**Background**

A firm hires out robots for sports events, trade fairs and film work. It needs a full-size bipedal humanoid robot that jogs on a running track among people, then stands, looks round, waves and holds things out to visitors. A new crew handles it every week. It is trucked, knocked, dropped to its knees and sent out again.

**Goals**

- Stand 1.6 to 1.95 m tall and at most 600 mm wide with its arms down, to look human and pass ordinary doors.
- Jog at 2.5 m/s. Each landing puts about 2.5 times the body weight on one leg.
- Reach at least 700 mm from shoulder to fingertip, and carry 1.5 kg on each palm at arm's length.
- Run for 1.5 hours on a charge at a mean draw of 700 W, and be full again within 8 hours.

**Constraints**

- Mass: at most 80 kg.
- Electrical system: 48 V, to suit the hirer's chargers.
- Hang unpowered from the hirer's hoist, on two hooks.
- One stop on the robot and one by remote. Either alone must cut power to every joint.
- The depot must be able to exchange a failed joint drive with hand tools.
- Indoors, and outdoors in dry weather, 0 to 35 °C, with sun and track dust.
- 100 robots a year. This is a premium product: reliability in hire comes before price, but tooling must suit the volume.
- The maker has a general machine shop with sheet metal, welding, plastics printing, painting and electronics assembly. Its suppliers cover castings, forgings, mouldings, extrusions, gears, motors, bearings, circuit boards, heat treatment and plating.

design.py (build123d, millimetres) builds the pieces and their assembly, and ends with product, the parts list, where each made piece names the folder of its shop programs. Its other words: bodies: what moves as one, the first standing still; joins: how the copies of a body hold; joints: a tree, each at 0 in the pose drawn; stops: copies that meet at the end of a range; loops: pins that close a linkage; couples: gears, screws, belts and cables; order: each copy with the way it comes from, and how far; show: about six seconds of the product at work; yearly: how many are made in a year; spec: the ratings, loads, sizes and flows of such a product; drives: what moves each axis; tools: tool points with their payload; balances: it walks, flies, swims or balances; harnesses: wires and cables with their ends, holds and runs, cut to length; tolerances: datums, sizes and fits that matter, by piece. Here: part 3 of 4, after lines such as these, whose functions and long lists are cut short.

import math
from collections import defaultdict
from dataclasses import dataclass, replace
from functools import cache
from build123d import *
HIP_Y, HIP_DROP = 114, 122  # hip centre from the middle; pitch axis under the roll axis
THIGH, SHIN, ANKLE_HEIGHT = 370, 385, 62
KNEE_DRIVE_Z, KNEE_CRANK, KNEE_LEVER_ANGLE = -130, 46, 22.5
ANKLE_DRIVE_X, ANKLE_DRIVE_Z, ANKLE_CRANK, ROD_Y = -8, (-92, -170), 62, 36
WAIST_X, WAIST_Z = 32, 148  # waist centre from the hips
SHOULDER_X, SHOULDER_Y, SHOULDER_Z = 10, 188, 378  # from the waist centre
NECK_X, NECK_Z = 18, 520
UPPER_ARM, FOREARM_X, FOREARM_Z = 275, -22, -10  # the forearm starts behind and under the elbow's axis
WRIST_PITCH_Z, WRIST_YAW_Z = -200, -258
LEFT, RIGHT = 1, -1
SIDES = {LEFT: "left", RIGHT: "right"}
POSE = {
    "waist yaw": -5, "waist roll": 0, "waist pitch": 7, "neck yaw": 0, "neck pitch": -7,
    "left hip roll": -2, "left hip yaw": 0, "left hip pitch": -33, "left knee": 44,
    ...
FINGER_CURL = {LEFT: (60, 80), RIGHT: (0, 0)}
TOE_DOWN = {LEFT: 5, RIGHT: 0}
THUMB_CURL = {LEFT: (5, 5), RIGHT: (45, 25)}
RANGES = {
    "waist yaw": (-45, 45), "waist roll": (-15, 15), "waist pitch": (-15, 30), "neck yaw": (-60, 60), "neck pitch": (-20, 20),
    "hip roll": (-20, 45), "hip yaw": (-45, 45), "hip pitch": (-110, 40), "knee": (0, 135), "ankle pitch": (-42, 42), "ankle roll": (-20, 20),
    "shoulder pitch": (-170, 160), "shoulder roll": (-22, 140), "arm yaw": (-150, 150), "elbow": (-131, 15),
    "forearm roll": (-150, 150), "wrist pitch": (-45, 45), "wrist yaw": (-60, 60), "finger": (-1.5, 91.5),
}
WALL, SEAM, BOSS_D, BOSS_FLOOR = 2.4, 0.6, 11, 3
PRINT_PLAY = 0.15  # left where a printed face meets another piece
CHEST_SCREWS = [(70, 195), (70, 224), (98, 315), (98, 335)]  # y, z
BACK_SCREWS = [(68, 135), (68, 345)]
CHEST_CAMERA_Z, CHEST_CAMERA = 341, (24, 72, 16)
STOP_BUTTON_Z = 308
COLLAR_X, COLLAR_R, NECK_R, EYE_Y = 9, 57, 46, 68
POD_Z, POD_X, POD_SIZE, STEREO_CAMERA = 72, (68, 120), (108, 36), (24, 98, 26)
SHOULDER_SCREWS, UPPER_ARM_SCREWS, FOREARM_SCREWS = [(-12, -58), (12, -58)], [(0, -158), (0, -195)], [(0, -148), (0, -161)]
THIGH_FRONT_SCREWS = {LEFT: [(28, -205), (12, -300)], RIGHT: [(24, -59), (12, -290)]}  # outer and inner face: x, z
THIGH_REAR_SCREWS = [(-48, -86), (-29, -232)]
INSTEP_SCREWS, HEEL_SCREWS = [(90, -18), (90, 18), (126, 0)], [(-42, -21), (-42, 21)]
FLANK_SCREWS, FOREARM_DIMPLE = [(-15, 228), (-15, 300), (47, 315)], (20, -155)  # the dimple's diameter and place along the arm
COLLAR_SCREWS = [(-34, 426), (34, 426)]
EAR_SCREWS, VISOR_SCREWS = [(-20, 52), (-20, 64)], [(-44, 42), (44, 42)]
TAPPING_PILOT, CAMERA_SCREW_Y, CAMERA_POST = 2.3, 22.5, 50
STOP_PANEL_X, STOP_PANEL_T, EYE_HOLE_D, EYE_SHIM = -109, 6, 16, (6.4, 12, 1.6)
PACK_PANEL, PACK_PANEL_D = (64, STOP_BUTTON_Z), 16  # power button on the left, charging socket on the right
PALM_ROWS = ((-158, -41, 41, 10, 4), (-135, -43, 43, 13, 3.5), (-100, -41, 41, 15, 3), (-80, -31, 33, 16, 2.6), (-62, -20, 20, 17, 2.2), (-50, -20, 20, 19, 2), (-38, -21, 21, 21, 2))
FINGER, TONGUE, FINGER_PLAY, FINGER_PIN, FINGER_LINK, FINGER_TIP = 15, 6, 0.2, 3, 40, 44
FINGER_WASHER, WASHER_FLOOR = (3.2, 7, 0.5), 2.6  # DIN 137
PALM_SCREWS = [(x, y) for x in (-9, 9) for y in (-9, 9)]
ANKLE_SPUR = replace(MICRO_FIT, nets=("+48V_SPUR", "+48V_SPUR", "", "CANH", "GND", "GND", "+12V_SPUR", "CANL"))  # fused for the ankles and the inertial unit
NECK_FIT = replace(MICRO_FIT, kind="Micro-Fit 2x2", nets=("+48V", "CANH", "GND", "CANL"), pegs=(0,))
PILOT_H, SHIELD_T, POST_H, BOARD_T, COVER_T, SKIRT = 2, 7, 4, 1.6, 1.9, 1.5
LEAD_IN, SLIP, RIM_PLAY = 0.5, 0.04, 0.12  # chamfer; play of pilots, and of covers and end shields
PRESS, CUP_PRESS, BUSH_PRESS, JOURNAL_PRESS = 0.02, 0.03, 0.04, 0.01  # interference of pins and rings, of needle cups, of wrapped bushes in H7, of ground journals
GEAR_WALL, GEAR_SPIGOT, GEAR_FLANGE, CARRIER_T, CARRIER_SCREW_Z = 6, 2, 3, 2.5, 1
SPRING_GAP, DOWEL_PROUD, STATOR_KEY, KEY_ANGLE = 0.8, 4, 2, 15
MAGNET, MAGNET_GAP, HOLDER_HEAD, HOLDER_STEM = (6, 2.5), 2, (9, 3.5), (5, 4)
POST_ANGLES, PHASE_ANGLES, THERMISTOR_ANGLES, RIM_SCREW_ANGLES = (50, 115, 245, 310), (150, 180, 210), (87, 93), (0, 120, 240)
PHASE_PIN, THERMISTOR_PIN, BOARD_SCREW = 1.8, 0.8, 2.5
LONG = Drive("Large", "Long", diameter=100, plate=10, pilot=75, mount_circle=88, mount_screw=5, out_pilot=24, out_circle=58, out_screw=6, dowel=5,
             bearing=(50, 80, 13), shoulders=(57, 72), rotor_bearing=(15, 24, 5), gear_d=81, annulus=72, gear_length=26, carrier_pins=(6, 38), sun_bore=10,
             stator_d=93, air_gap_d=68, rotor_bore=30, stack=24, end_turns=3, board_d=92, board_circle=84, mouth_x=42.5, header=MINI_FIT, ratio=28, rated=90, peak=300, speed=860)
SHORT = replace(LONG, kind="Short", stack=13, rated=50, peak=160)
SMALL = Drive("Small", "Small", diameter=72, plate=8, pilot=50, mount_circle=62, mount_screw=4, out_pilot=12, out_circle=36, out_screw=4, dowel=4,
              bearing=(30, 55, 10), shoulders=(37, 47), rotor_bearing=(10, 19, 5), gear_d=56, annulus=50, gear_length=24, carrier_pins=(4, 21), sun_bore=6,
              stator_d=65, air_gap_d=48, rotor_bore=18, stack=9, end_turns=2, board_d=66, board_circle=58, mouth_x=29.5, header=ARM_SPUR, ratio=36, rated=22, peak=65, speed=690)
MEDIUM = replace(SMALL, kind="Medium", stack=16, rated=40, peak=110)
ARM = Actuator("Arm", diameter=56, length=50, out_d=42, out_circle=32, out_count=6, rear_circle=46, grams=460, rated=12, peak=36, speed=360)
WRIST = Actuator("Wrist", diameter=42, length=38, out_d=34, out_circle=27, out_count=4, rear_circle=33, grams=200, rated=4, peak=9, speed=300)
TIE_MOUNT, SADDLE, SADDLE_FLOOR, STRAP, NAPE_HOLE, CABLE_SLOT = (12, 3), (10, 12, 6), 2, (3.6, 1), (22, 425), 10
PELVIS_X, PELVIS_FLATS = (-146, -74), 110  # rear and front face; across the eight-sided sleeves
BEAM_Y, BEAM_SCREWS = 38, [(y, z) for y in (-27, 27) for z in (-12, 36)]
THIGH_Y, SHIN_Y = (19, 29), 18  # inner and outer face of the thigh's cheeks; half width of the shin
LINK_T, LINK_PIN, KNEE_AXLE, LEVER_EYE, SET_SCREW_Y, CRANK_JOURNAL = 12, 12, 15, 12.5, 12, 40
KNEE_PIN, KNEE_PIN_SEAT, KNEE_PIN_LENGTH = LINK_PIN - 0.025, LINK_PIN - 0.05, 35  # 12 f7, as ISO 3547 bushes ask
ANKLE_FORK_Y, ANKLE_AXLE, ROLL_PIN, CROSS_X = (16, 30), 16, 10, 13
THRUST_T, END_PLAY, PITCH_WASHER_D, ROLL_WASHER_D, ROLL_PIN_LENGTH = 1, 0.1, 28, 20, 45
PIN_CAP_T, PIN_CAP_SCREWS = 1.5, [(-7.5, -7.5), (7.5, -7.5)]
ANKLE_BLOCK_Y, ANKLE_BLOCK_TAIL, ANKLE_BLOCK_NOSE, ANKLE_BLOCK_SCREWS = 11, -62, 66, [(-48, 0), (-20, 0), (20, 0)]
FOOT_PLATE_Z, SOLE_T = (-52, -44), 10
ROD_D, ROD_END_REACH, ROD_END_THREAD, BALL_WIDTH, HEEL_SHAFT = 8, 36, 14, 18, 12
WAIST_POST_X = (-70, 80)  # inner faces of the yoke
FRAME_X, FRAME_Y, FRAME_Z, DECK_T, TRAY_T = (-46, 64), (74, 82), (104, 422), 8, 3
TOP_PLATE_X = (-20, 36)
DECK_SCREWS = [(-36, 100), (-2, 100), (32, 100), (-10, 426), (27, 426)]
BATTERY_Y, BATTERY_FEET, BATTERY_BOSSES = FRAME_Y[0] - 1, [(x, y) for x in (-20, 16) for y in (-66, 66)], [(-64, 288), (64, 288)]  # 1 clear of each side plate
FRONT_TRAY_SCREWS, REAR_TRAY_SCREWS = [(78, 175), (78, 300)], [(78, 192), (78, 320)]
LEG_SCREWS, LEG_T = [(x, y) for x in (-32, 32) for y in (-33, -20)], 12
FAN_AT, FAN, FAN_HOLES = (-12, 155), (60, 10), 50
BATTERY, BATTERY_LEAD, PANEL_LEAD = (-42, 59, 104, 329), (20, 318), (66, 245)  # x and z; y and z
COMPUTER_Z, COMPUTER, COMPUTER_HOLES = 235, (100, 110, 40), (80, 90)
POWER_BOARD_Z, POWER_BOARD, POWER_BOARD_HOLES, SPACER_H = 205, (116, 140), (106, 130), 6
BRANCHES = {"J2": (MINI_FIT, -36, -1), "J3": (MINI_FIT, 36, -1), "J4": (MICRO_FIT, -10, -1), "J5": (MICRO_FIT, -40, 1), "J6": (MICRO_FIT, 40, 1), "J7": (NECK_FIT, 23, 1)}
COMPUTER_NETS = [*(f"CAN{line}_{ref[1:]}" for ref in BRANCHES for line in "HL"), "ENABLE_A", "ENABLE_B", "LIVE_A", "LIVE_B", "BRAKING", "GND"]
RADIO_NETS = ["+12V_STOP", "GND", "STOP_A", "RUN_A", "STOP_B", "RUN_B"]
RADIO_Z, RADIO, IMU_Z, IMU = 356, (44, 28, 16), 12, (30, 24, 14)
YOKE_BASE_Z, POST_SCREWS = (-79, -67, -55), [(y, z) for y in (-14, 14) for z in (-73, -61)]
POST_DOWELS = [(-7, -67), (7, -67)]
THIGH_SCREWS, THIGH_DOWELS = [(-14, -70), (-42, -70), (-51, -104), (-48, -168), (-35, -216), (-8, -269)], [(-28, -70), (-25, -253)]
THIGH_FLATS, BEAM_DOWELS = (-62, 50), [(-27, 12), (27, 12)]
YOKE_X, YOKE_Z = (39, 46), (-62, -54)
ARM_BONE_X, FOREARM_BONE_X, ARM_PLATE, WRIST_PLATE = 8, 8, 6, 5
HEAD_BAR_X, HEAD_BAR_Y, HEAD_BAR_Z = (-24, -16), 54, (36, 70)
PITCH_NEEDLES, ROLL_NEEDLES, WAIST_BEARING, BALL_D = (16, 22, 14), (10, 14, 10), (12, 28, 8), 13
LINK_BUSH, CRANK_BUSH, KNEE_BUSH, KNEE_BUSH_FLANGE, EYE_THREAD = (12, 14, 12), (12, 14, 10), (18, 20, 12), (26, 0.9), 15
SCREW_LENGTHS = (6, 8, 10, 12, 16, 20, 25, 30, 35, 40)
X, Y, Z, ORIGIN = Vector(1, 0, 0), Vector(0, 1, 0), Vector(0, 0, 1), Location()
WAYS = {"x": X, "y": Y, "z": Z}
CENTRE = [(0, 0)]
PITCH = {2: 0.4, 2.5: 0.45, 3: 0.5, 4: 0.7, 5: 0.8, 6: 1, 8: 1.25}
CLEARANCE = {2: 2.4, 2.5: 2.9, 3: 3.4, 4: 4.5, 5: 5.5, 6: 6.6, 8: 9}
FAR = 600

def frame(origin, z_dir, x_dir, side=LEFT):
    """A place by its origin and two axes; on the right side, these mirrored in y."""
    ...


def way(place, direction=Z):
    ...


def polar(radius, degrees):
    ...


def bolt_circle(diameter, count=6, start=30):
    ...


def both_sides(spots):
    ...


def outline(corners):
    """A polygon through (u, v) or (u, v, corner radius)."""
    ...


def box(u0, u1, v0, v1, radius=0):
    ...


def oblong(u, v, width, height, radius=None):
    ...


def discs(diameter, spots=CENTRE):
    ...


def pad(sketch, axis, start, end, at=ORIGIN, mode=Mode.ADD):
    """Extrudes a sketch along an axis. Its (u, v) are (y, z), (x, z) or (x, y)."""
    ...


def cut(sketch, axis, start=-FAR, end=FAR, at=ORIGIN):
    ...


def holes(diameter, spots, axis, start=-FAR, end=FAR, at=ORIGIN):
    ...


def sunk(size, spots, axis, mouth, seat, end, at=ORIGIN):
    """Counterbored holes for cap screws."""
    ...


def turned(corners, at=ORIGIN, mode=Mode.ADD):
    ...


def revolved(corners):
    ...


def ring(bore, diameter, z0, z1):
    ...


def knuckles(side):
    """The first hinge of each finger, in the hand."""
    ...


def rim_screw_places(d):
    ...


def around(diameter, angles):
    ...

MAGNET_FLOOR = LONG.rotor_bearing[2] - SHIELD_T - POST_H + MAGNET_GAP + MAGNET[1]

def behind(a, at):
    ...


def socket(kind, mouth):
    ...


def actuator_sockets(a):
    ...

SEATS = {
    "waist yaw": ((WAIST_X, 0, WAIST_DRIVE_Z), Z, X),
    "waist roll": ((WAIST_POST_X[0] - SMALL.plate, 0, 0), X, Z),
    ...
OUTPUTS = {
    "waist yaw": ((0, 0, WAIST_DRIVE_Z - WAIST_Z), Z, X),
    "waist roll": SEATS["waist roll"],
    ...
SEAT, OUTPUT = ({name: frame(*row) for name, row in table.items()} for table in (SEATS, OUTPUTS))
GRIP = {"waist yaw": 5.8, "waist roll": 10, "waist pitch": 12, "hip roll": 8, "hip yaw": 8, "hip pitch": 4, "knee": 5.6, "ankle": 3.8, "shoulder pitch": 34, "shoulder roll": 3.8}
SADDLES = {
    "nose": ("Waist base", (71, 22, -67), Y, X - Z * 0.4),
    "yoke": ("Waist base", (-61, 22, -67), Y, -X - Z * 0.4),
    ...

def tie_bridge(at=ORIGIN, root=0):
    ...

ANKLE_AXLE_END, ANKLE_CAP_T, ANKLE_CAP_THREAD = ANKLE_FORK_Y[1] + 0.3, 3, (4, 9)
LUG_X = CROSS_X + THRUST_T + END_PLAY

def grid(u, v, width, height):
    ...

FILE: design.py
def dowel(diameter, length):
    with BuildPart() as part:
        turned([(0, 0), (diameter, 0, 0.4), (diameter, length, 0.4), (0, length)])
    return part.part


def hexagon_nut(flats, thread, height):
    with BuildPart() as part:
        pad(outline([polar(flats / math.sqrt(3), 60 * k + 30) for k in range(6)]), "z", 0, height)
        holes(thread, CENTRE, "z")
    return part.part


def bearing_sleeve(sizes):
    return ring(sizes[0] + SLIP, sizes[1], 0, sizes[2])


def wrapped_bush(sizes):
    bore, outside, length = sizes
    return revolved([(bore + 0.02, 0), (outside + BUSH_PRESS, 0, 0.3), (outside + BUSH_PRESS, length, 0.3), (bore + 0.02, length)])


def make_knee_bush():
    (bore, outside, length), (flange, thickness) = KNEE_BUSH, KNEE_BUSH_FLANGE
    bore, outside = bore + 0.02, outside + BUSH_PRESS
    return revolved([(bore, thickness - length), (outside, thickness - length, 0.3), (outside, 0), (flange, 0), (flange, thickness), (bore, thickness)])


def make_roll_pin():
    with BuildPart() as part:
        add(dowel(ROLL_PIN, ROLL_PIN_LENGTH))
        holes(6, CENTRE, "z", ROLL_PIN_LENGTH - 10, ROLL_PIN_LENGTH)  # a puller screws in here
    return part.part


def make_rod_end():
    with BuildPart() as part:
        pad(discs(24), "y", -3, 3)
        turned([(0, -10), (5.8, -10), (12.5, -17), (12.5, -ROD_END_REACH), (0, -ROD_END_REACH)])
        Sphere(BALL_D / 2 + 0.03, rotation=(90, 0, 0), mode=Mode.SUBTRACT)
        holes(ROD_D, CENTRE, "z", -ROD_END_REACH, ROD_END_THREAD + 2 - ROD_END_REACH)
    return part.part


def make_rod_end_ball():
    """With its two misalignment spacers."""
    with BuildPart() as part:
        Sphere(BALL_D / 2)
        Cylinder(4.1, BALL_WIDTH)
        for side in SIDES:
            pad(discs(11), "z", side * (BALL_WIDTH / 2 - 2), side * BALL_WIDTH / 2)
        holes(6.05, CENTRE, "z")
    return part.part


def make_lifting_eye():
    with BuildPart() as part:
        turned([(0, -EYE_THREAD), (6, -EYE_THREAD), (6, 0), (12.8, 0), (12.8, 4), (8, 8), (0, 8)])
        with Locations((0, 0, 16)):
            Torus(9.85, 2.6, rotation=(0, 90, 0))
    return part.part


# Where the units take their cables: plug, mouth, way out, way along the pins
PORTS = {
    "computer power": ("JST VH 2", (-COMPUTER[0] / 2, 23, 13), -X, Y), "computer CAN": ("JST PHD 2x9", (COMPUTER[0] / 2, 23, 13), X, Y),
    "chest USB": ("USB-C", (0, COMPUTER[1] / 2, 8), Y, X), "head USB": ("USB-C", (-36, COMPUTER[1] / 2, 5), Y, X), "camera": ("USB-C", (0, 0, 0), -Z, X),
    "radio": ("JST PH 6", (-10, 0, RADIO[2]), Z, X), "imu": ("JST GH 4", (0, 0, IMU[2]), Z, Y), "battery": ("lead", (BATTERY[0], *BATTERY_LEAD), -X, Y),
    "fan": ("lead", (-FAN[0] / 2, 0, FAN[1] / 2), -X, Y), "stop": ("spade 2.8", (0, 0, -26), -Z, X), "panel": ("spade 2.8", (0, 0, -20), -Z, X),
    **{f"{s} lead": ("lead", (BATTERY[0], side * PANEL_LEAD[0], PANEL_LEAD[1]), -X, Y) for side, s in SIDES.items()},
}


def ports(*names):
    for name in names:
        socket(PORTS[name][0], frame(*PORTS[name][1:]))


def cased_unit(sizes, screws, thread, sockets, radius=3):
    """A box that stands on z = 0, with tapped holes underneath."""
    with BuildPart() as part:
        pad(oblong(0, 0, *sizes[:2], radius), "z", 0, sizes[2])
        holes(thread, screws, "z", 0, 9)
        ports(*sockets)
    return part.part


def make_computer():
    width, height, depth = COMPUTER
    with BuildPart() as part:
        add(cased_unit(COMPUTER, grid(0, 0, *COMPUTER_HOLES), 4, ["computer power", "computer CAN", "chest USB", "head USB"]))
        cut(Sketch([oblong(8 * k, 0, 5, 2 * height, 0) for k in range(-5, 6)]), "z", depth - 10, depth)
    return part.part


def camera(sizes, lenses, radius=None):
    depth, width, height = sizes
    with BuildPart() as part:
        add(cased_unit((width, height, depth), both_sides([(CAMERA_SCREW_Y, 0)]), 3, ["camera"], radius))
        holes(height * 0.6, [(x, 0) for x in lenses], "z", depth - 1, depth)
    return part.part


def make_radio_stop_receiver():
    return cased_unit(RADIO, both_sides([(15, 0)]), 3, ["radio"])


def make_tie_mount():
    size, height = TIE_MOUNT
    with BuildPart() as part:
        pad(oblong(0, 0, size, size, 2), "z", 0, 1)
        pad(oblong(0, 0, 7, 5, 0), "z", 1, height)
        cut(box(-1.6, 1.6, 1, height - 0.8), "y")
    return part.part


def make_tie_saddle():
    with BuildPart() as part:
        tie_bridge()
        sunk(3, CENTRE, "z", SADDLE[2], SADDLE_FLOOR, 0)
    return part.part


def make_drum_strap():
    """A tie round a small drive, with a head that takes the lead's tie."""
    (width, thickness), radius = STRAP, SMALL.diameter / 2
    with BuildPart() as part:
        pad(discs(2 * (radius + thickness)) + oblong(radius, 0, 2 * TIE_MOUNT[1], 7, 0) - discs(2 * radius), "z", -width / 2, width / 2)
        cut(box(radius + thickness + 0.1, radius + TIE_MOUNT[1] - 0.8, -1.6, 1.6), "z")
    return part.part


def make_camera_post():
    with BuildPart() as part:
        pad(outline([polar(3.2, 60 * k) for k in range(6)]), "z", 0, CAMERA_POST)
        pad(discs(3), "z", CAMERA_POST, CAMERA_POST + 6)
        holes(3, CENTRE, "z", 0, 9)
    return part.part


def make_inertial_unit():
    length, width, height = IMU
    with BuildPart() as part:
        pad(oblong(0, 0, length + 16, width, 3), "z", 0, 3)
        pad(oblong(0, 0, length, width, 3), "z", 3, height)
        holes(CLEARANCE[3], both_sides([(length / 2 + 4, 0)]), "z")
        ports("imu")
    return part.part


def make_battery():
    """Screwed down to the torso's base and, at the top, to the rear tray; it is charged in place."""
    with BuildPart() as part:
        pad(box(*BATTERY, 5), "y", -BATTERY_Y, BATTERY_Y)
        pad(discs(14, BATTERY_BOSSES), "x", FRAME_X[0], BATTERY[0])
        holes(5, BATTERY_BOSSES, "x", FRAME_X[0], FRAME_X[0] + 10)
        holes(5, BATTERY_FEET, "z", BATTERY[2], BATTERY[2] + 10)
        for side in SIDES:
            cut(box(-FAR, FAR, FAN_AT[1] - 32, FAN_AT[1] + 32), "y", side * (FRAME_Y[0] - 5), side * FAR)  # air channel
        cut(box(-56, 56, 0, BATTERY[2] + 3), "x")  # leaves two rails to stand on
    return part.part


def make_fan():
    size, depth = FAN
    with BuildPart() as part:
        pad(oblong(0, 0, size, size, 4) - discs(size - 3), "z", 0, depth)
        pad(discs(24), "z", 0, depth)
        for k in range(7):
            pad(outline([(-5, 1), (-3.5, 1), (5, depth - 1), (3.5, depth - 1)]), "x", 9, size / 2 - 1, Rot(0, 0, 360 * k / 7))
        holes(CLEARANCE[3], grid(0, 0, FAN_HOLES, FAN_HOLES), "z")
    return part.part


def panel_part(face):
    """A button or socket for a 16 mm hole; face is the height of its middle."""
    return revolved([(0, -20), (PACK_PANEL_D, -20), (PACK_PANEL_D, 0), (19, 0), (19, 2, 1), (12, 2), (12, face), (0, face)])


def make_stop_button():
    with BuildPart() as part:
        turned([(0, -26), (22, -26), (22, 0), (29, 0), (29, 4), (16, 4), (16, 10), (36, 10), (36, 20, 4), (0, 20)])
    return part.part


# ---------------------------------------------------------------- the book of copies, bodies, joins, joints and steps
PLACES, BODIES, FRAMES, STANDARD = defaultdict(list), {"pelvis": []}, {}, {}
JOINS, JOINTS, COUPLES, DRIVES, LOOPS, STOPS, TOOLS, ORDER = [], [], [], [], [], [], [], []
BOARDS, UNITS = {}, {}  # each drive's board; the bought units that take cables


def xyz(v):
    return [round(c, 4) for c in v]


def spot(body, *point):
    return xyz((FRAMES[body] * Pos(*point)).position)


def put(piece, place, body):
    PLACES[piece].append(place)
    name = f"{piece}-{len(PLACES[piece])}"
    BODIES.setdefault(body, []).append(name)
    return name


def step(steps, names, direction, travel):
    steps.append({"put": list(names), "from": xyz(direction), "travel": travel} if any("put" in s for s in steps) else {"put": list(names)})


def fit(steps, piece, body, direction=Z, travel=60, at=ORIGIN):
    """Puts one copy on a body, from a direction in that body's frame."""
    name = put(piece, FRAMES[body] * at, body)
    step(steps, [name], way(FRAMES[body], direction), travel)
    return name


def bring(steps, name, group, direction, travel):
    steps.append({"group": name, "steps": group})
    step(steps, ["@" + name], direction, travel)


def bolt(steps, body, place, spots, size, room, standard="ISO4762", travel=0):
    """Screws whose heads bear on z = 0 of place, as long as room allows."""
    length = room if standard == "TAPPING" else max(n for n in SCREW_LENGTHS if n <= room + 0.01)
    kind = {"ISO4762": "Cap screw M", "ISO7380": "Button screw M", "ISO10642": "Countersunk screw M", "TAPPING": "Tapping screw "}[standard]
    piece = f"{kind}{size}x{length}" + (", thread lock" if size >= 4 else "")
    STANDARD[piece] = (standard, size, length)
    names = [put(piece, place * Pos(u, v), body) for u, v in spots]
    step(steps, names, way(place), max(travel, length + size + 3))
    return names


def bolt_along(steps, body, axis, side, seat, spots, size, room, standard="ISO4762", travel=0):
    """Screws along an axis of a body, heads toward side, at spots as for pad."""
    x_dir, flip = {"x": (Y, side), "y": (X, -side), "z": (X, side)}[axis]
    return bolt(steps, body, FRAMES[body] * frame(WAYS[axis] * seat, WAYS[axis] * side, x_dir), [(u, flip * v) for u, v in spots], size, room, standard, travel)


def cover_screws(steps, body, axis, side, foot, spots, length=10, travel=45, play=0):
    bolt_along(steps, body, axis, side, foot + side * (BOSS_FLOOR + play), spots, 3, length, "ISO7380", travel)


def fit_sleeve(steps, body, halves, foot, screws, turned_round=True, play=0):
    """The front and the rear half of an arm cover."""
    for k, piece in zip((1, -1), halves):
        fit(steps, piece, body, X * k, 60, Rot(0, 0, 180 * (k < 0 and turned_round)))
        cover_screws(steps, body, "x", k, k * foot, screws, play=play)


def hinge(name, on, moves, origin, axis, angle=None, span=None, **more):
    angle = POSE[name] if angle is None else angle
    span = span or RANGES[name.removeprefix("left ").removeprefix("right ")]
    FRAMES[moves] = FRAMES[on] * Pos(origin) * Location((0, 0, 0), axis, angle)
    JOINTS.append({"name": name, "type": "hinge", "on": on, "moves": moves, "at": spot(moves, 0, 0, 0), "axis": xyz(way(FRAMES[on], axis)),
                   "range": [round(v - angle, 2) for v in span], **more})
    return JOINTS[-1]


def bearing(steps, piece, place, shaft, seat, direction):
    """Both rings of a bearing; shaft and seat are the bodies that carry them."""
    rings = put(piece + " inner ring", place, shaft), put(piece + " outer ring", place, seat)
    step(steps, rings, direction, 90)
    return rings


def build_drive(d, joint, seat, output):
    """The steps that build one drive on the bench. The gear head comes off the motor with six screws."""
    name, fixed, moving, spinning, steps, turning = joint["name"], joint["on"], joint["moves"], joint["name"] + " rotor", [], []
    front, rear = way(seat), -way(seat)
    shared, ball = (LONG, "Bearing 6802") if d.size == "Large" else (SMALL, "Bearing 6800")
    tail, shaft_end = seat * Pos(0, 0, shared.stack - d.stack), seat * Pos(0, 0, d.shield_z - d.rotor_bearing[2])
    spur = name.endswith(("knee", "waist yaw"))

    def add_piece(piece, place, body, direction, to=steps):
        step(to, [copy := put(piece, place, body)], direction, 100)
        return copy

    nose = add_piece(f"{d.size} bearing housing", seat, fixed, rear)
    bearing(steps, f"{d.size} output bearing", seat * Pos(0, 0, d.gear_z), moving, fixed, rear)
    gears = put(f"{d.size} gear case", seat, fixed), put(f"{d.size} planet carrier", output, moving), put(f"{d.size} sun gear", seat, spinning)
    step(steps, gears, rear, 110)
    case = add_piece(f"{d.kind} housing", seat, fixed, rear)
    bolt(steps, fixed, seat * Pos(0, 0, -d.case_screw - 0.2), bolt_circle(d.mount_circle, start=0), d.case_screw, 7 - d.housing_z)
    flange = add_piece(f"{d.size} output flange", output, moving, front)
    bolt(steps, moving, output * Pos(0, 0, CARRIER_SCREW_Z), bolt_circle(d.carrier_pins[1], start=0), d.out_screw, CARRIER_SCREW_Z + 1 - d.gear_z)
    pin = add_piece(f"Dowel {d.dowel}x10", output * Pos(-d.out_circle / 2, 0, d.face_z + DOWEL_PROUD - 10), moving, front)
    key = add_piece("Dowel 2x10", seat * Pos(*d.key_at, d.stator_z - d.end_turns - 2), fixed, rear)
    winding = add_piece(f"{d.kind} stator", seat, fixed, rear)

    # Both bearings, of C3 clearance, are pressed on the shaft by their inner rings; the outer rings slide into their seats
    shaft = add_piece(f"{d.kind} rotor shaft", seat, spinning, rear, turning)
    magnets = add_piece(f"{d.kind} rotor", seat, spinning, rear, turning)
    first = bearing(turning, ball, seat * Pos(0, 0, d.gear_z - d.gear_length), spinning, fixed, front)
    second = bearing(turning, ball, shaft_end, spinning, fixed, rear)
    holder = add_piece("Magnet holder", shaft_end, spinning, rear, turning)
    target = add_piece("Encoder magnet", shaft_end * Pos(0, 0, MAGNET_FLOOR - MAGNET[1]), spinning, rear, turning)
    bring(steps, spinning, turning, rear, 100)
    add_piece(f"{d.size} wave spring", shaft_end * Pos(0, 0, -SPRING_GAP), fixed, rear)
    shield = add_piece(f"{d.size} end shield", tail, fixed, rear)
    JOINS.extend([[first[1], gears[0], "glue"], [second[1], shield, "glue"]])  # low-strength retaining compound, cured under the spring's preload
    JOINS.append([add_piece(f"{d.size} thermal pad", seat * Pos(0, 0, d.board_z), fixed, rear), shield, "glue"])
    board_place = seat * Pos(0, 0, d.board_z) * Rot(180, 0, 0)
    board = add_piece(f"{'Spur' if spur else d.size} driver board", board_place, fixed, rear)
    bolt(steps, fixed, board_place * Pos(0, 0, BOARD_T), around(d.board_circle, POST_ANGLES), BOARD_SCREW, 6)
    add_piece(f"{d.size} drive cover", tail, fixed, rear)
    for place in rim_screw_places(d):
        bolt(steps, fixed, seat * place, CENTRE, 3, 8, "ISO7380")
    JOINS.extend([[gears[0], nose, "press"], [gears[1], flange, "press"], [pin, flange, "press"], [key, case, "glue"], [winding, case, "glue"], [magnets, shaft, "glue"],
                  [holder, shaft, "glue"], [target, holder, "glue"], [first[0], shaft, "press"], [second[0], shaft, "press"], [winding, board, "solder"]])
    JOINTS.append({"name": spinning, "type": "hinge", "on": fixed, "moves": spinning, "at": xyz((seat * Pos(0, 0, d.stator_z)).position), "axis": joint["axis"]})
    # A gear maker cuts the set to the robot maker's drawing: it is no catalogue unit
    COUPLES.append({"follows": spinning, "drive": name, "ratio": d.ratio, "between": [gears[2], gears[1]], "unit": True})
    # The board's turn counter follows 46 rotor turns without power, and the widest range takes 33: the joint's angle is known at every start
    DRIVES.append({"joint": name, "by": [winding, magnets], "rated": d.rated, "peak": d.peak, "speed": d.speed, "brake": False})
    BOARDS[name] = board, {"J1": d.header, "J2": ANKLE_SPUR if spur else d.header}
    return steps


def mount_drive(steps, d, joint, key, side=LEFT, output=None):
    """Builds a drive and bolts it to the link that the joint is on. Gives the place of its output."""
    seat = FRAMES[joint["on"]] * frame(*SEATS[key], side)
    output = FRAMES[joint["moves"]] * (output or frame(*OUTPUTS[key], side))
    bring(steps, joint["name"] + " drive", build_drive(d, joint, seat, output), -way(seat), 80)
    grip = d.plate - d.mount_screw - 0.2
    bolt(steps, joint["on"], seat * Pos(0, 0, grip), bolt_circle(d.mount_circle), d.mount_screw, grip + 2.4 * d.mount_screw)
    return output


def mount_link(steps, d, joint, key, piece, side=LEFT, at=ORIGIN):
    """A drive, and the link on its output."""
    output = mount_drive(steps, d, joint, key, side)
    if key == "hip yaw":  # this drive comes from the front, under the waist's pitch drive, and down into its cradle
        steps[-2]["path"] = [xyz(Vector(steps[-2].pop("from")) * 45), xyz(X * 250)]
        del steps[-2]["travel"]
    if key == "hip pitch":  # these screws come from the front, between the legs
        steps[-1]["path"] = [xyz(Vector(steps[-1].pop("from")) * (steps[-1].pop("travel") + DOWEL_PROUD)), xyz(X * 250)]
    link = put(piece, FRAMES[joint["moves"]] * at, joint["moves"])
    step(steps, [link], way(output), 12)
    bolt_output(steps, d, joint["moves"], output, GRIP[key])
    return link


def bolt_output(steps, d, body, output, grip):
    bolt(steps, body, output * Pos(0, 0, d.face_z + grip), bolt_circle(d.out_circle), d.out_screw, grip + d.out_thread - 1.5 * PITCH[d.out_screw])


def mount_actuator(steps, a, joint, key, thickness, turn=ORIGIN):
    """An actuator, bolted by its output to the link that the joint is on; its case goes with the next link."""
    seat = FRAMES[joint["moves"]] * turn * SEAT[key]
    output = Location(FRAMES[joint["moves"]].position, FRAMES[joint["on"]].orientation) * turn * SEAT[key]
    parts = put(f"{a.kind} actuator output", output, joint["on"]), put(f"{a.kind} actuator case", seat, joint["moves"])
    step(steps, parts, -way(output), 60)
    bolt(steps, joint["on"], output * Pos(0, 0, thickness), bolt_circle(a.out_circle, a.out_count, 180 / a.out_count), 3, thickness + 7)
    DRIVES.append({"joint": joint["name"], "by": list(parts), "rated": a.rated, "peak": a.peak, "speed": a.speed, "brake": False})
    UNITS[joint["name"]] = parts, a
    return seat


def bolt_back(steps, a, body, seat, thickness):
    bolt(steps, body, behind(a, seat) * Pos(0, 0, thickness), bolt_circle(a.rear_circle, 4, 45), 3, thickness + 7)


def pelvis_height():
    pitch, knee, roll = (math.radians(POSE[f"right {name}"]) for name in ("hip pitch", "knee", "hip roll"))
    return ANKLE_HEIGHT + (HIP_DROP + THIGH * math.cos(pitch) + SHIN * math.cos(pitch + knee)) * math.cos(roll)


def crank_angle(heel, drive_z, ball_y):
    """The angle of an ankle crank at which its rod reaches the heel's ball, given in the shin."""
    x, y, z, rod = heel.X - ANKLE_DRIVE_X, heel.Y - ball_y, heel.Z - drive_z, SHIN + drive_z
    share = (x * x + y * y + z * z + ANKLE_CRANK ** 2 - rod ** 2) / (2 * ANKLE_CRANK * math.hypot(x, z))
    return math.degrees(math.atan2(z, -x) + math.acos(share))


def build_pelvis():
    FRAMES["pelvis"] = Pos(0, 0, pelvis_height())
    fit(ORDER, "Pelvis", "pelvis")
    beam_steps = []
    beam = fit(beam_steps, "Pelvis beam", "pelvis")
    for y, z in BEAM_DOWELS:
        JOINS.append([fit(beam_steps, "Dowel 5x10", "pelvis", -X, 20, frame((PELVIS_X[1] - DOWEL_PROUD, y, z), X, Y)), beam, "press"])
    bring(ORDER, "pelvis beam", beam_steps, X, 40)
    floor = PELVIS_X[1] - 12
    bolt_along(ORDER, "pelvis", "x", -1, floor, BEAM_SCREWS, 8, 25)
    UNITS["imu"] = fit(ORDER, "Inertial unit", "pelvis", -X, 80, frame((floor, 0, IMU_Z), -X, Z))
    bolt_along(ORDER, "pelvis", "x", -1, floor - 3, [(0, IMU_Z + s * (IMU[0] / 2 + 4)) for s in SIDES], 3, 10)

def build_leg(side):
    s, out = SIDES[side], Y * side
    hip, swivel, thigh, shin, crank, link = (f"{s} {name}" for name in ("hip", "hip swivel", "thigh", "shin", "knee crank", "knee link"))
    mount_link(ORDER, LONG, hinge(f"{s} hip roll", "pelvis", hip, out * HIP_Y, X * side), "hip roll", "Hip roll bracket", side)
    mount_link(ORDER, SHORT, hinge(f"{s} hip yaw", hip, swivel, (0, 0, 0), Z * side), "hip yaw", "Hip pitch bracket", side, Rot(0, 0, 90 - 90 * side))
    bone = mount_link(ORDER, LONG, hinge(f"{s} hip pitch", swivel, thigh, -Z * HIP_DROP, Y), "hip pitch", f"Thigh frame {s}", side)
    for x, z in THIGH_DOWELS:
        JOINS.append([fit(ORDER, "Dowel 5x10", thigh, out, 20, frame((x, THIGH_Y[0] + DOWEL_PROUD, z), -Y, X, side)), bone, "press"])
    JOINS.append([fit(ORDER, "Crank bush", thigh, out, 20, frame((0, -THIGH_Y[0], KNEE_DRIVE_Z), -Y, X, side)), bone, "press"])

    # Crank, link and the shin's lever form a parallelogram
    bend, lever = POSE[f"{s} knee"], Vector(polar(KNEE_CRANK, KNEE_LEVER_ANGLE)[1], 0, polar(KNEE_CRANK, KNEE_LEVER_ANGLE)[0])
    knee = hinge(f"{s} knee", thigh, crank, Z * KNEE_DRIVE_Z, Y)
    del hinge(f"{s} knee pivot", thigh, shin, -Z * THIGH, Y, bend, RANGES["knee"])["range"]
    del hinge(f"{s} knee link", crank, link, lever, Y, -bend, RANGES["knee"])["range"]
    LOOPS.append({"between": [link, shin], "at": spot(shin, lever), "axis": knee["axis"]})
    cheek = []
    fit(cheek, f"Thigh cheek {s}", thigh)
    output = mount_drive(cheek, LONG, knee, "knee", side, on_drive := frame(Y * THIGH_Y[1], -Y, lever, side))
    crank_steps = []
    arm = fit(crank_steps, f"Knee crank {s}", crank, at=on_drive)
    JOINS.append([fit(crank_steps, "Crank journal", crank, -out, 40, frame(Y * (0.5 - THIGH_Y[1]), Y, X, side)), arm, "press"])
    bring(cheek, crank, crank_steps, way(FRAMES[thigh], -out), 40)
    bolt_output(cheek, LONG, crank, output, GRIP["knee"])
    rod_steps, flat = [], frame((0, 0, 0), Y, -Z)
    rod = fit(rod_steps, "Knee link", link, at=flat)
    for x in (0, THIGH + KNEE_DRIVE_Z):
        JOINS.append([fit(rod_steps, "Link bush", link, Y, 20, flat * Pos(x, 0, -LINK_T / 2)), rod, "press"])
    bring(cheek, link, rod_steps, way(FRAMES[thigh], X), 60)
    JOINS.append([fit(cheek, "Knee pin", crank, -out, 40, frame(lever - Y * KNEE_PIN_LENGTH / 2, Y, X)), arm, "press"])
    bring(ORDER, f"{s} thigh cheek", cheek, way(FRAMES[thigh], out), 120)
    bolt_along(ORDER, thigh, "y", side, side * (THIGH_Y[1] - 5.2), THIGH_SCREWS, 5, 16)

    lower = []
    bone = fit(lower, f"Shin {s}", shin)
    for k in SIDES:
        JOINS.append([fit(lower, "Knee bush", shin, Y * k, 20, frame(Y * SHIN_Y, Y, X, k)), bone, "press"])
    fit(lower, "Knee spacer", thigh, out, 50, frame(-Z * THIGH, Y, X))
    build_ankle(side, lower, bone)
    bring(ORDER, f"{s} lower leg", lower, way(FRAMES[thigh], -Z), 100)
    fit(ORDER, "Knee axle", thigh, -out, 65, frame((0, -THIGH_Y[1], -THIGH), Y, X, side))
    fit(ORDER, "Knee cap", thigh, out, 20, frame((0, THIGH_Y[1], -THIGH), Y, X, side))
    bolt_along(ORDER, thigh, "y", side, side * (THIGH_Y[1] + 3), [(0, -THIGH)], 8, 16, "ISO7380")
    JOINS.append([fit(ORDER, "Knee pin", shin, out, 60, frame(lever - Y * KNEE_PIN_LENGTH / 2, Y, X)), bone, "press"])
    fit(ORDER, "Set screw M4x6, thread lock", shin, X, 12, frame(lever + (LINK_PIN / 2 + 6, SET_SCREW_Y, 0), X, Y, side))


def build_ankle(side, steps, bone):
    s = SIDES[side]
    shin, cross, foot = f"{s} shin", f"{s} ankle cross", f"{s} foot"
    hinge(f"{s} ankle pitch", shin, cross, -Z * SHIN, Y, TOE_DOWN[side] - POSE[f"{s} hip pitch"] - POSE[f"{s} knee"])
    hinge(f"{s} ankle roll", cross, foot, (0, 0, 0), X * side, -POSE[f"{s} hip roll"])
    sole = []
    block = fit(sole, "Ankle block", foot)
    for k in SIDES:
        JOINS.append([fit(sole, "Needle bearing HK1010", foot, X, 12, frame(X * k * LUG_X, X * k, Y)), block, "press"])
        JOINS.append([fit(steps, "Needle bearing HK1614", shin, Y * k, 20, frame((0, ANKLE_FORK_Y[0], -SHIN), Y, X, k)), bone, "press"])
    JOINS.append([fit(sole, "Heel shaft", foot, Y, 60, frame(-X * ANKLE_CRANK, Y, X)), block, "press"])
    plate = fit(sole, "Foot plate", foot, -Z)
    bolt_along(sole, foot, "z", -1, FOOT_PLATE_Z[0] + 0.1, ANKLE_BLOCK_SCREWS, 6, 20, "ISO10642")
    fit(sole, "Instep", foot, X, 60)
    fit(sole, "Heel cap", foot, -X, 80)
    bolt_along(sole, foot, "z", -1, FOOT_PLATE_Z[0] + 4, INSTEP_SCREWS + HEEL_SCREWS, 2.9, 13, "TAPPING")
    for piece in ("Heel pad", "Forefoot pad"):
        JOINS.append([fit(sole, piece, foot, -Z, 20, Pos(0, 0, -ANKLE_HEIGHT)), plate, "glue"])
    middle = fit(steps, "Ankle cross", cross, -Z)
    for k in SIDES:
        fit(steps, "Pitch thrust washer", cross, -Z, 40, frame(Y * (ANKLE_FORK_Y[0] - END_PLAY), -Y, X, k))
    fit(steps, "Ankle axle", cross, Y, 65, frame((0, 0, 0), Y, X))
    bring(steps, foot, sole, way(FRAMES[foot], -Z), 50)
    for k in SIDES:
        fit(steps, "Roll thrust washer", cross, Z, 22, frame(X * k * CROSS_X, X * k, Y))
    JOINS.append([fit(steps, "Roll pin", cross, X, 60, frame(-X * ROLL_PIN_LENGTH / 2, X, Y)), middle, "press"])
    fit(steps, "Pin cap", foot, X, 20, frame(X * (LUG_X + ROLL_NEEDLES[2]), X, Y))
    bolt_along(steps, foot, "x", 1, LUG_X + ROLL_NEEDLES[2] + PIN_CAP_T, PIN_CAP_SCREWS, 3, 6, "ISO7380")
    for k in SIDES:
        fit(steps, "Ankle cap", cross, Y * k, 20, frame(Y * ANKLE_AXLE_END, Y, X, k))
        bolt_along(steps, cross, "y", k, k * (ANKLE_AXLE_END + ANKLE_CAP_T), CENTRE, ANKLE_CAP_THREAD[0], 10, "ISO7380")
    # The two cranks drive the ankle together: pitch when they turn alike, roll when they turn apart
    for level, drive_z, k in (("upper", ANKLE_DRIVE_Z[0], -side), ("lower", ANKLE_DRIVE_Z[1], side)):
        crank, rod = f"{s} {level} ankle crank", f"{s} {level} ankle rod"
        ball = frame((-ANKLE_CRANK, ROD_Y, 0), Y, X, k)
        low = FRAMES[foot] * ball
        joint = hinge(crank, shin, crank, (ANKLE_DRIVE_X, 0, drive_z), Y, crank_angle((FRAMES[shin].inverse() * low).position, drive_z, k * ROD_Y), RANGES["ankle pitch"])
        output = mount_drive(steps, MEDIUM, joint, f"{level} ankle", side, on_drive := frame(Y * (SHIN_Y - SMALL.plate), Y, -X, k))
        fit(steps, "Ankle crank", crank, Y * k, 50, on_drive)
        bolt_output(steps, MEDIUM, crank, output, GRIP["ankle"])
        high = FRAMES[crank] * ball
        along, centres, parts = (high.position - low.position).normalized(), SHIN + drive_z, []
        FRAMES[rod] = frame(low.position, along, way(FRAMES[shin], Y).cross(along))
        fit(parts, f"{level.capitalize()} ankle rod", rod)
        for end, place, body in ((Rot(180, 0, 0), low, foot), (Pos(0, 0, centres), high, crank)):
            fit(parts, "Lock nut M8", rod, way(end), 25, end * Pos(0, 0, -ROD_END_REACH - 4))
            step(parts, [put("Rod end", FRAMES[rod] * end, rod), put("Rod end ball", place, body)], way(FRAMES[rod] * end), 25)
        bring(steps, rod, parts, way(high), 50)
        for place, body in ((low, foot), (high, crank)):
            bolt(steps, body, place * Pos(0, 0, BALL_WIDTH / 2), CENTRE, 6, 25)
        JOINTS.append({"name": rod, "type": "ball", "on": crank, "moves": rod, "at": xyz(high.position), "axis": xyz(along)})
        LOOPS.append({"between": [rod, foot], "type": "ball", "at": xyz(low.position), "axis": xyz(way(low))})


def build_waist():
    yoke = mount_link(ORDER, SHORT, hinge("waist yaw", "pelvis", "waist yoke", (WAIST_X, 0, WAIST_Z), Z), "waist yaw", "Waist base")
    for face, k in zip(WAIST_POST_X, (-1, 1)):
        for y, z in POST_DOWELS:
            JOINS.append([fit(ORDER, "Dowel 4x10", "waist yoke", X * k, 12, frame((face + k * DOWEL_PROUD, y, z), -X * k, Y)), yoke, "press"])
    fit(ORDER, "Waist rear post", "waist yoke", -X, 20)
    bolt_along(ORDER, "waist yoke", "x", -1, WAIST_POST_X[0] - SMALL.plate, POST_SCREWS, 5, 16)
    gimbal = mount_link(ORDER, MEDIUM, hinge("waist roll", "waist yoke", "waist gimbal", (0, 0, 0), X), "waist roll", "Waist gimbal")
    pin = fit(ORDER, "Waist pin", "waist gimbal", X, 40, frame(X * (WAIST_POST_X[1] + LEG_T - 35), X, Y))
    post_steps = []
    post = fit(post_steps, "Waist front post", "waist yoke")
    forward = way(FRAMES["waist yoke"], X)
    rings = bearing(post_steps, "Bearing 6001", FRAMES["waist yoke"] * frame(X * WAIST_POST_X[1], X, Y), "waist gimbal", "waist yoke", -forward)
    bring(ORDER, "waist front post", post_steps, forward, 30)
    bolt_along(ORDER, "waist yoke", "x", 1, WAIST_POST_X[1] + LEG_T, POST_SCREWS, 5, 20)
    JOINS.extend([[pin, gimbal, "press"], [rings[0], pin, "press"], [rings[1], post, "press"]])
    output = mount_drive(ORDER, LONG, hinge("waist pitch", "waist gimbal", "torso", (0, 0, 0), Y), "waist pitch")
    base = []
    fit(base, "Torso base", "torso")
    fit(base, "Torso leg", "torso", -Z)
    bolt_along(base, "torso", "z", -1, FRAME_Z[0] - DECK_T - LEG_T, LEG_SCREWS, 6, 20)
    bring(ORDER, "torso base", base, way(output), 20)
    bolt_output(ORDER, LONG, "torso", output, GRIP["waist pitch"])


def build_torso():
    torso, shoulders = FRAMES["torso"], {}
    for side, s in SIDES.items():
        wall, out = [], Y * side
        fit(wall, f"Torso side {s}", "torso")
        shoulders[side] = mount_drive(wall, SMALL, hinge(f"{s} shoulder pitch", "torso", f"{s} shoulder", (SHOULDER_X, side * SHOULDER_Y, SHOULDER_Z), Y), "shoulder pitch", side)
        UNITS[f"{s} fan"] = fit(wall, "Fan", "torso", out, 20, frame((FAN_AT[0], FRAME_Y[1], FAN_AT[1]), Y, X, side))
        bolt_along(wall, "torso", "y", side, side * (FRAME_Y[1] + FAN[1]), grid(*FAN_AT, FAN_HOLES, FAN_HOLES), 3, 16)
        bring(ORDER, f"{s} torso side", wall, way(torso, out), 60)
        bolt_along(ORDER, "torso", "y", side, side * FRAME_Y[1], DECK_SCREWS[:3], 4, 16)
    UNITS["battery"] = fit(ORDER, "Battery", "torso", -X, 130)
    bolt_along(ORDER, "torso", "z", -1, FRAME_Z[0] - DECK_T, BATTERY_FEET, 5, 16)
    deck = []
    fit(deck, "Torso top", "torso")
    neck_seat = mount_actuator(deck, WRIST, hinge("neck yaw", "torso", "neck", (NECK_X, 0, NECK_Z), Z), "neck yaw", DECK_T)
    for side in SIDES:
        for piece, rise in (("Eye shim", 0), ("Lifting eye", EYE_SHIM[2])):
            fit(deck, piece, "torso", Z, 20, Pos(COLLAR_X, side * EYE_Y, FRAME_Z[1] + DECK_T + rise))
    bring(ORDER, "torso top", deck, way(torso), 40)
    for side in SIDES:
        bolt_along(ORDER, "torso", "y", side, side * FRAME_Y[1], DECK_SCREWS[3:], 4, 16)

    front, face = [], FRAME_X[1] + TRAY_T
    fit(front, "Front tray", "torso", at=frame(X * FRAME_X[1], X, Y))
    UNITS["computer"] = fit(front, "Computer", "torso", X, 20, frame((face, 0, COMPUTER_Z), X, Y))
    bolt_along(front, "torso", "x", -1, FRAME_X[1], grid(0, COMPUTER_Z, *COMPUTER_HOLES), 4, 10, "ISO7380")
    eye = []
    UNITS["chest camera"] = fit(eye, "Depth camera", "torso", at=frame((face + CAMERA_POST, 0, CHEST_CAMERA_Z), X, Y))
    for side in SIDES:
        fit(eye, "Camera post", "torso", -X, 20, frame((face, side * CAMERA_SCREW_Y, CHEST_CAMERA_Z), X, Y))
    bring(front, "depth camera", eye, way(torso, X), 20)
    bolt_along(front, "torso", "x", -1, FRAME_X[1], both_sides([(CAMERA_SCREW_Y, CHEST_CAMERA_Z)]), 3, 10)
    bring(ORDER, "front tray", front, way(torso, X), 30)
    bolt_along(ORDER, "torso", "x", 1, face, both_sides(FRONT_TRAY_SCREWS), 4, 10)

    rear, face, posts = [], FRAME_X[0] - TRAY_T, grid(0, POWER_BOARD_Z, *POWER_BOARD_HOLES)
    fit(rear, "Rear tray", "torso", at=frame(X * FRAME_X[0], -X, -Y))
    step(rear, [put("Board spacer", torso * frame((face, y, z), -X, Y), "torso") for y, z in posts], way(torso, -X), 20)
    UNITS["power board"] = fit(rear, "Power board", "torso", -X, 20, frame((face - SPACER_H, 0, POWER_BOARD_Z), -X, -Y))
    bolt_along(rear, "torso", "x", -1, face - SPACER_H - BOARD_T, posts, 3, 12)
    UNITS["radio"] = fit(rear, "Radio stop receiver", "torso", -X, 20, frame((face, 0, RADIO_Z), -X, -Y))
    bolt_along(rear, "torso", "x", 1, FRAME_X[0], both_sides([(15, RADIO_Z)]), 3, 10)
    bring(ORDER, "rear tray", rear, way(torso, -X), 30)
    bolt_along(ORDER, "torso", "x", -1, face, both_sides(REAR_TRAY_SCREWS), 4, 10)
    bolt_along(ORDER, "torso", "x", -1, face, BATTERY_BOSSES, 5, 10)
    return shoulders, neck_seat


def build_shoulder(side, output):
    s, out = SIDES[side], Y * side
    shoulder, yoke = f"{s} shoulder", f"{s} shoulder yoke"
    fit(ORDER, f"Flank panel {s}", "torso", out)
    cover_screws(ORDER, "torso", "y", side, side * FRAME_Y[1], FLANK_SCREWS, play=PRINT_PLAY)
    fit(ORDER, "Shoulder bracket", shoulder, out, 40, Rot(90 - 90 * side, 0, 0))
    bolt_output(ORDER, SMALL, shoulder, output, GRIP["shoulder pitch"])
    return mount_drive(ORDER, SMALL, hinge(f"{s} shoulder roll", shoulder, yoke, (0, 0, 0), X * side), "shoulder roll", side)


def build_arm(side, output):
    s, out, turn = SIDES[side], Y * side, Rot(0, 0, 90 - 90 * side)
    yoke, upper, elbow, forearm, wrist, hand = (f"{s} {name}" for name in ("shoulder yoke", "upper arm", "elbow bracket", "forearm", "wrist", "hand"))
    group = []
    fit(group, "Shoulder yoke", yoke)
    seat = mount_actuator(group, ARM, hinge(f"{s} arm yaw", yoke, upper, (0, 0, 0), Z * side), "arm yaw", YOKE_Z[1] - YOKE_Z[0], turn)
    fit(group, "Upper arm bone", upper, -Z, 20, turn)
    bolt_back(group, ARM, upper, seat, ARM_PLATE)
    elbow_seat = mount_actuator(group, ARM, hinge(f"{s} elbow", upper, elbow, -Z * UPPER_ARM, Y), "elbow", ARM_PLATE, frame(*SEATS["elbow"], side) * SEAT["elbow"].inverse())
    bring(ORDER, upper, group, way(output), 100)
    bolt_output(ORDER, SMALL, yoke, output, GRIP["shoulder roll"])
    fit_sleeve(ORDER, yoke, ("Shoulder cover A", "Shoulder cover B")[::side], YOKE_X[1], SHOULDER_SCREWS, play=PRINT_PLAY)
    fit_sleeve(ORDER, upper, ("Upper arm cover front", "Upper arm cover rear"), ARM_BONE_X, UPPER_ARM_SCREWS, False)

    group = []
    fit(group, f"Elbow bracket {s}", elbow)
    seat = mount_actuator(group, WRIST, hinge(f"{s} forearm roll", elbow, forearm, (FOREARM_X, 0, FOREARM_Z), Z * side), "forearm roll", ARM_PLATE, turn)
    fit(group, "Forearm bone", forearm, -Z, 20, turn)
    bolt_back(group, WRIST, forearm, seat, WRIST_PLATE)
    seat = mount_actuator(group, WRIST, hinge(f"{s} wrist pitch", forearm, wrist, Z * WRIST_PITCH_Z, Y), "wrist pitch", WRIST_PLATE, turn)
    fit(group, "Wrist link", wrist, out, 60, turn)
    bolt_back(group, WRIST, wrist, seat, WRIST_PLATE)
    seat = mount_actuator(group, WRIST, hinge(f"{s} wrist yaw", wrist, hand, Z * (WRIST_YAW_Z - WRIST_PITCH_Z), X * side), "wrist yaw", WRIST_PLATE, turn)
    bring(group, hand, build_hand(side, turn), -way(seat), 60)
    bolt_back(group, WRIST, hand, seat, WRIST_PLATE)
    fit_sleeve(group, forearm, ["Forearm cover"] * 2, FOREARM_BONE_X, FOREARM_SCREWS)
    bring(ORDER, forearm, group, -way(elbow_seat), 70)
    bolt_back(ORDER, ARM, elbow, elbow_seat, ARM_PLATE)


def build_hand(side, turn):
    s, steps = SIDES[side], []
    hand = f"{s} hand"
    palm = fit(steps, f"Palm {s}", hand)
    fit(steps, "Hand bracket", hand, Z, 20, turn)
    bolt_along(steps, hand, "z", 1, PALM_ROWS[-1][0] + 4, PALM_SCREWS, 2.9, 13, "TAPPING")
    TOOLS.append({"on": palm, "at": spot(hand, 0, -14 * side, -110), "payload_kg": 1.5})  # an estimate; it lies on the palm, as the fingers are set by hand and don't grip
    for finger, knuckle in knuckles(side).items():
        place, parent, on = FRAMES[hand] * knuckle, palm, hand
        for piece, word, curl in zip(("Finger link", "Finger tip"), ("base", "tip"), (THUMB_CURL if finger == "thumb" else FINGER_CURL)[side]):
            body = f"{s} {finger} {word}"
            FRAMES[body] = place * Rot(-curl, 0, 0)
            link = fit(group := [], piece, body)
            washer = fit(group, "Wave washer", body, X, 10, frame(X * WASHER_FLOOR, X, Y))
            bring(steps, body, group, way(FRAMES[body], -Z), 20)
            pin = put("Finger pin", place * frame(-X * 7, X, Y), on)
            step(steps, [pin], way(place, X * side * math.copysign(1, knuckle.position.X)), 15 if finger == "thumb" else 40)
            JOINS.append([pin, parent, "glue"])
            span = [v - curl for v in RANGES["finger"]]
            JOINTS.append({"name": body, "type": "hinge", "on": on, "moves": body, "at": xyz(place.position), "axis": xyz(way(place, -X)), "range": span, "holds_by": [washer, parent]})
            STOPS.extend({"joint": body, "at": end, "between": [link, parent]} for end in span)
            place, parent, on = FRAMES[body] * Pos(0, 0, -FINGER_LINK), link, body
    return steps


def build_head(seat):
    fit(ORDER, "Neck bracket", "neck", Z, 20)
    bolt_back(ORDER, WRIST, "neck", seat, WRIST_PLATE)
    seat = mount_actuator(ORDER, WRIST, hinge("neck pitch", "neck", "head", (0, 0, 0), Y), "neck pitch", WRIST_PLATE)
    fit(ORDER, "Head frame", "head", Y, 20)
    bolt_back(ORDER, WRIST, "head", seat, WRIST_PLATE)


def build_face():
    face, pod = [], []
    visor = fit(face, "Visor", "head")
    JOINS.append([fit(pod, "Camera pod", "head"), visor, "glue"])
    floor = POD_X[1] - STEREO_CAMERA[0]
    UNITS["head camera"] = fit(pod, "Stereo camera", "head", X, 30, frame((floor, 0, POD_Z), X, Y))
    bolt_along(pod, "head", "x", -1, floor - 3, both_sides([(CAMERA_SCREW_Y, POD_Z)]), 3, 10)
    bring(face, "camera pod", pod, way(FRAMES["head"], X), 60)
    return face


def close_head(face):
    bring(ORDER, "visor", face, way(FRAMES["head"], X), 150)
    bolt_along(ORDER, "head", "x", -1, HEAD_BAR_X[0], VISOR_SCREWS, 2.9, 16, "TAPPING")
    for side, s in SIDES.items():
        fit(ORDER, f"Head shell {s}", "head", Y * side, 80)
        fit(ORDER, f"Ear cap {s}", "head", Y * side, 30)
        bolt_along(ORDER, "head", "y", side, side * (HEAD_BAR_Y + 7), EAR_SCREWS, 3, 12)


def close_thigh(side):
    s = SIDES[side]
    thigh = f"{s} thigh"
    for half, k in (("front", 1), ("rear", -1)):
        ahead = way(FRAMES[thigh], X * k)
        ORDER.append({"put": [put(f"Thigh cover {half} {s}", FRAMES[thigh], thigh)], "path": [xyz(ahead * 10), xyz((way(FRAMES[f"{s} hip swivel"], X * k) if ahead.Z > 0 else ahead) * 110)]})
    for face in SIDES:
        cover_screws(ORDER, thigh, "y", side * face, side * face * THIGH_Y[1], THIGH_FRONT_SCREWS[face] + THIGH_REAR_SCREWS, travel=30, play=PRINT_PLAY)


def build_back():
    back, button = [], frame((STOP_PANEL_X, 0, STOP_BUTTON_Z), -X, Y)
    fit(back, "Back shell", "torso")
    UNITS["stop"] = fit(back, "Stop button", "torso", -X, 40, button)
    fit(back, "Stop button nut", "torso", X, 40, button * Pos(0, 0, -STOP_PANEL_T - 4))
    for side, piece in ((LEFT, "Power button"), (RIGHT, "Charging socket")):
        place = button * Pos(side * PACK_PANEL[0], 0)
        UNITS[piece] = fit(back, piece, "torso", -X, 40, place)
        fit(back, "Panel nut", "torso", X, 40, place * Pos(0, 0, -STOP_PANEL_T - 3))
    return back


def close_torso(back):
    for k, half in ((1, "front"), (-1, "rear")):
        fit(ORDER, f"Collar {half}", "torso", X * k, 50)
        cover_screws(ORDER, "torso", "x", k, TOP_PLATE_X[k > 0], COLLAR_SCREWS)
    fit(ORDER, "Chest shell", "torso", X, 170)
    cover_screws(ORDER, "torso", "x", 1, FRAME_X[1] + TRAY_T, both_sides(CHEST_SCREWS), 6, 85)
    bring(ORDER, "back shell", back, way(FRAMES["torso"], -X), 110)
    cover_screws(ORDER, "torso", "x", -1, FRAME_X[0] - TRAY_T, both_sides(BACK_SCREWS), 6, 70)


# ---------------------------------------------------------------- wiring: each limb's drives hang in a chain on 48 V and CAN
HARNESSES, LEG_BUNDLE, CAN_COLOURS = [], 8, {"CANH": "yellow", "CANL": "green"}


def guide(body, side, *points):
    """Where the fitter leads a run, in a body's frame."""
    return [spot(body, x, side * y, z) for x, y, z in points]


def copy_of(piece, body):
    return next(name for name in BODIES[body] if name.startswith(piece))


def hold(copy, place, height):
    return {"tie": copy, "at": xyz((place * Pos(0, 0, height)).position), "along": xyz(way(place, X))}


def tie(body, piece, side, origin, normal, along, bundle):
    """Sticks a tie mount to a flat face, for a light lead that lies still, and gives the hold on it."""
    place = FRAMES[body] * frame(origin, normal, along, side)
    mount = put("Tie mount", place, body)
    step(ORDER, [mount], way(place), 8)
    JOINS.append([mount, copy_of(piece, body), "glue"])
    return hold(mount, place, TIE_MOUNT[1] + bundle / 2)


def saddle(body, name, side, bundle, printed=False):
    """The hold on a saddle, which is screwed on first unless it is part of a cover."""
    place = FRAMES[body] * frame(*SADDLES[name][1:], side)
    mount = copy_of(SADDLES[name][0], body) if printed else put("Tie saddle", place, body)
    if not printed:
        step(ORDER, [mount], way(place), 8)
        bolt(ORDER, body, place * Pos(0, 0, SADDLE_FLOOR), CENTRE, 3, 6, "ISO7380")
    return hold(mount, place, SADDLE[2] + bundle / 2)


def strap(body, piece, side, x, angle, along, bundle):
    """Ties a strap round the shoulder's roll drive, and gives the hold on its head."""
    outward = Vector(0, *polar(1, angle))
    band = put("Drum strap", FRAMES[body] * frame(X * x, X, outward, side), body)
    ORDER.append({"put": [band], "in_place": "tied"})
    JOINS.append([band, copy_of(piece, body), "tie"])
    return hold(band, FRAMES[body] * frame(X * x + outward * SMALL.diameter / 2, outward, along, side), TIE_MOUNT[1] + bundle / 2)


def plug(copy, kind, place):
    """An end at the socket of a bought unit; place is the mouth, in the unit's own frame."""
    piece, number = copy.rsplit("-", 1)
    place = PLACES[piece][int(number) - 1] * place
    return {"on": copy, "by": kind, "at": xyz(place.position), "out": xyz(way(place)), "row": xyz(way(place, X))}


def port(unit, name):
    return plug(UNITS[unit], PORTS[name][0], frame(*PORTS[name][1:]))


def on_board(ref):
    return {"board": UNITS["power board"], "ref": ref}


def branch_nets(ref):
    return [net if net in ("", "GND") else f"{net}_{ref[1:]}" for net in BRANCHES[ref][0].nets]


def at_branch(ref):
    """This and the next two give an end of the bus and its nets by pin."""
    return on_board(ref) | {"keyed": "label"}, branch_nets(ref)


def at_drive(joint, hand):
    (board, headers), ref = BOARDS[joint], "J2" if hand > 0 else "J1"
    return {"board": board, "ref": ref, "keyed": "sockets of one kind are wired alike"}, headers[ref].nets


def at_actuator(joint, where):
    (output, case), a = UNITS[joint]
    return plug(output if where == "output" else case, "JST XH 4", actuator_sockets(a)[where]), NECK_FIT.nets


def harness(name, first, route, last, cover=None, after=None, **contents):
    """One run from end a to end b. The route has free lengths, guide points and holds."""
    holds = {f"tie {k}": item for k, item in enumerate((item for item in route if isinstance(item, dict)), 1)}
    names = iter(holds)
    run = {"via": ["a", *(next(names) if isinstance(item, dict) else item for item in route), "b"]} | ({"cover": cover} if cover else {})
    HARNESSES.append({"name": name, "ends": {"a": first, "b": last}, "holds": holds, "runs": [run], **contents} | ({"after": after} if after else {}))


def twisted_pair(*cores):
    """A CAN line of two AWG26 wires, twisted at a lay of 20 mm; each core is net, first pin, last pin."""
    return {"kind": "2x0.14 twisted flex wires", "d": 2.2, "from": "a", "to": "b", "cores": [[net, str(i), str(k), colour, 0.05] for (net, i, k), colour in zip(cores, CAN_COLOURS.values())]}


def bus(name, source, route, sink, gauge, amps, after=None, rail=None):
    """Power and a twisted CAN pair in a braid. amps: the RMS current in a run; rail: the source's supply, if not that of its first pin."""
    (first, nets_a), (last, nets_b) = source, sink

    def joined(a, b):
        pins = zip(*([k for k, n in enumerate(nets, 1) if n == net] for net, nets in ((a, nets_a), (b, nets_b))))
        return [(a if a == b else f"{a}>{b}", i, k) for i, k in pins]

    plus = joined(rail or nets_a[0], nets_b[0])
    wires = [[net, f"a.{i}", f"b.{k}", f"AWG{gauge} silicone {colour}", round(amps / len(plus), 2)]
             for colour, poles in (("red", plus), ("black", joined("GND", "GND")[:len(plus)])) for net, i, k in poles]
    pair = twisted_pair(*(joined(next(n for n in nets_a if n.startswith(net)), net)[0] for net in CAN_COLOURS))
    harness(name, first, route, last, "braid", after, wires=wires, cables=[pair])


def leads(gauge, amps, *nets):
    """Wires pin to pin, each given as net and colour."""
    return [[net, f"a.{k}", f"b.{k}", f"AWG{gauge} silicone {colour}", amps] for k, (net, colour) in enumerate(nets, 1)]


def wire_torso():
    def by(*points, side=LEFT):
        return guide("torso", side, *points)

    supply = ("+12V", "red"), ("GND", "black")
    flank = {side: tie("torso", f"Torso side {s}", side, (12, FRAME_Y[1], 198), Y, X, 8 if side == LEFT else 5) for side, s in SIDES.items()}
    signals = {"wires": [[net, f"a.{k}", f"b.{k}", f"AWG26 silicone {'black' if net == 'GND' else 'white'}", 0.01] for k, net in enumerate(COMPUTER_NETS, 1) if "CAN" not in net],
               "cables": [twisted_pair(*((COMPUTER_NETS[k - 1], k, k) for k in (2 * line + 1, 2 * line + 2))) for line in range(len(BRANCHES))]}
    harness("Battery", on_board("J1"), [35], port("battery", "battery"), wires=leads(8, 35, ("GND", "black"), ("VBAT", "red")))
    for name, ref, side, cover, contents in (("computer power", "J8", RIGHT, "twisted", {"wires": leads(20, 3.4, *supply)}), ("computer CAN", "J9", LEFT, "braid", signals)):
        route = [145, *by((-80, 62, 210), (-55, 91, 198), side=side), flank[side], 130, *by((60, 92, 232), (78, 80, 255), side=side)]
        harness(name.capitalize(), on_board(ref), route, port("computer", name), cover, **contents)
    harness("Stop button", on_board("J12"), [200, *by((-85, -28, 236), (-85, -10, 275), (-58, -4, 295))], port("stop", "stop") | {"pitch": 5}, "twisted",
            wires=leads(24, 0.1, ("+12V_STOP", "red"), ("STOP_A", "orange"), ("+12V_STOP", "red"), ("STOP_B", "blue")))
    for side, piece, wires in ((LEFT, "Power button", leads(24, 0.01, ("WAKE", "white"), ("WAKE_RETURN", "black"))),
                               (RIGHT, "Charging socket", leads(18, 5, ("CHARGE+", "red"), ("CHARGE-", "black")))):
        harness(piece, port("battery", f"{SIDES[side]} lead"), [140, *by((-82, 68, 250), (-82, 70, 278), (-60, 68, 292), side=side)], port(piece, "panel"), "twisted", wires=wires)
    tray = {name: tie("torso", "Rear tray", LEFT, (FRAME_X[0] - TRAY_T, y, z), -X, Z, 3.5) for name, y, z in (("radio", 56, 305), ("neck", -31, 335))}
    harness("Radio stop", on_board("J13"), [85, *by((-76, 54, 268)), tray["radio"], 100, *by((-85, 28, 348))], port("radio", "radio"), "braid",
            wires=leads(26, 0.15, *zip(RADIO_NETS, ("red", "black", "orange", "white", "blue", "grey"))))
    usb = [{"kind": "USB flex cable", "d": 3, "from": "a", "to": "b", "amps": 0.7}]
    harness("Chest camera", port("computer", "chest USB"), [45], port("chest camera", "camera"), cables=usb)
    neck = tie("torso", "Front tray", LEFT, (FRAME_X[1] + TRAY_T, -36, 342), X, Z, 3)
    harness("Head camera", port("computer", "head USB"), [33, neck, 300, *by((54, -6, 420), (50, 0, 520)), *guide("head", LEFT, (40, 0, 58))], port("head camera", "camera"), cables=usb)
    bus("Neck yaw", at_branch("J7"), [55, tray["neck"], 150, *by((-56, -33, 372), (-25, -10, 392), (10, 0, 400))], at_actuator("neck yaw", "output"), 24, 0.3)
    bus("Neck pitch", at_actuator("neck yaw", "rear"), [92, *guide("neck", LEFT, (-12, -8, -33), (-22, -21, -22), (-12, -31, -8))], at_actuator("neck pitch", "output"), 24, 0.2)
    for side, s in SIDES.items():
        harness(f"Fan, {s}", on_board("J10" if side == LEFT else "J11"), [75, *by((-70, 60, 175), (-58, 86, 175), side=side)], port(f"{s} fan", "fan"), "twisted",
                wires=leads(26, 0.17, ("+12V_FAN", "red"), ("GND", "black")))
        bus(f"Shoulder pitch, {s}", at_branch("J5" if side == LEFT else "J6"), [115, *by((-60, 40, 358), side=side)], at_drive(f"{s} shoulder pitch", -side), 20, 4)
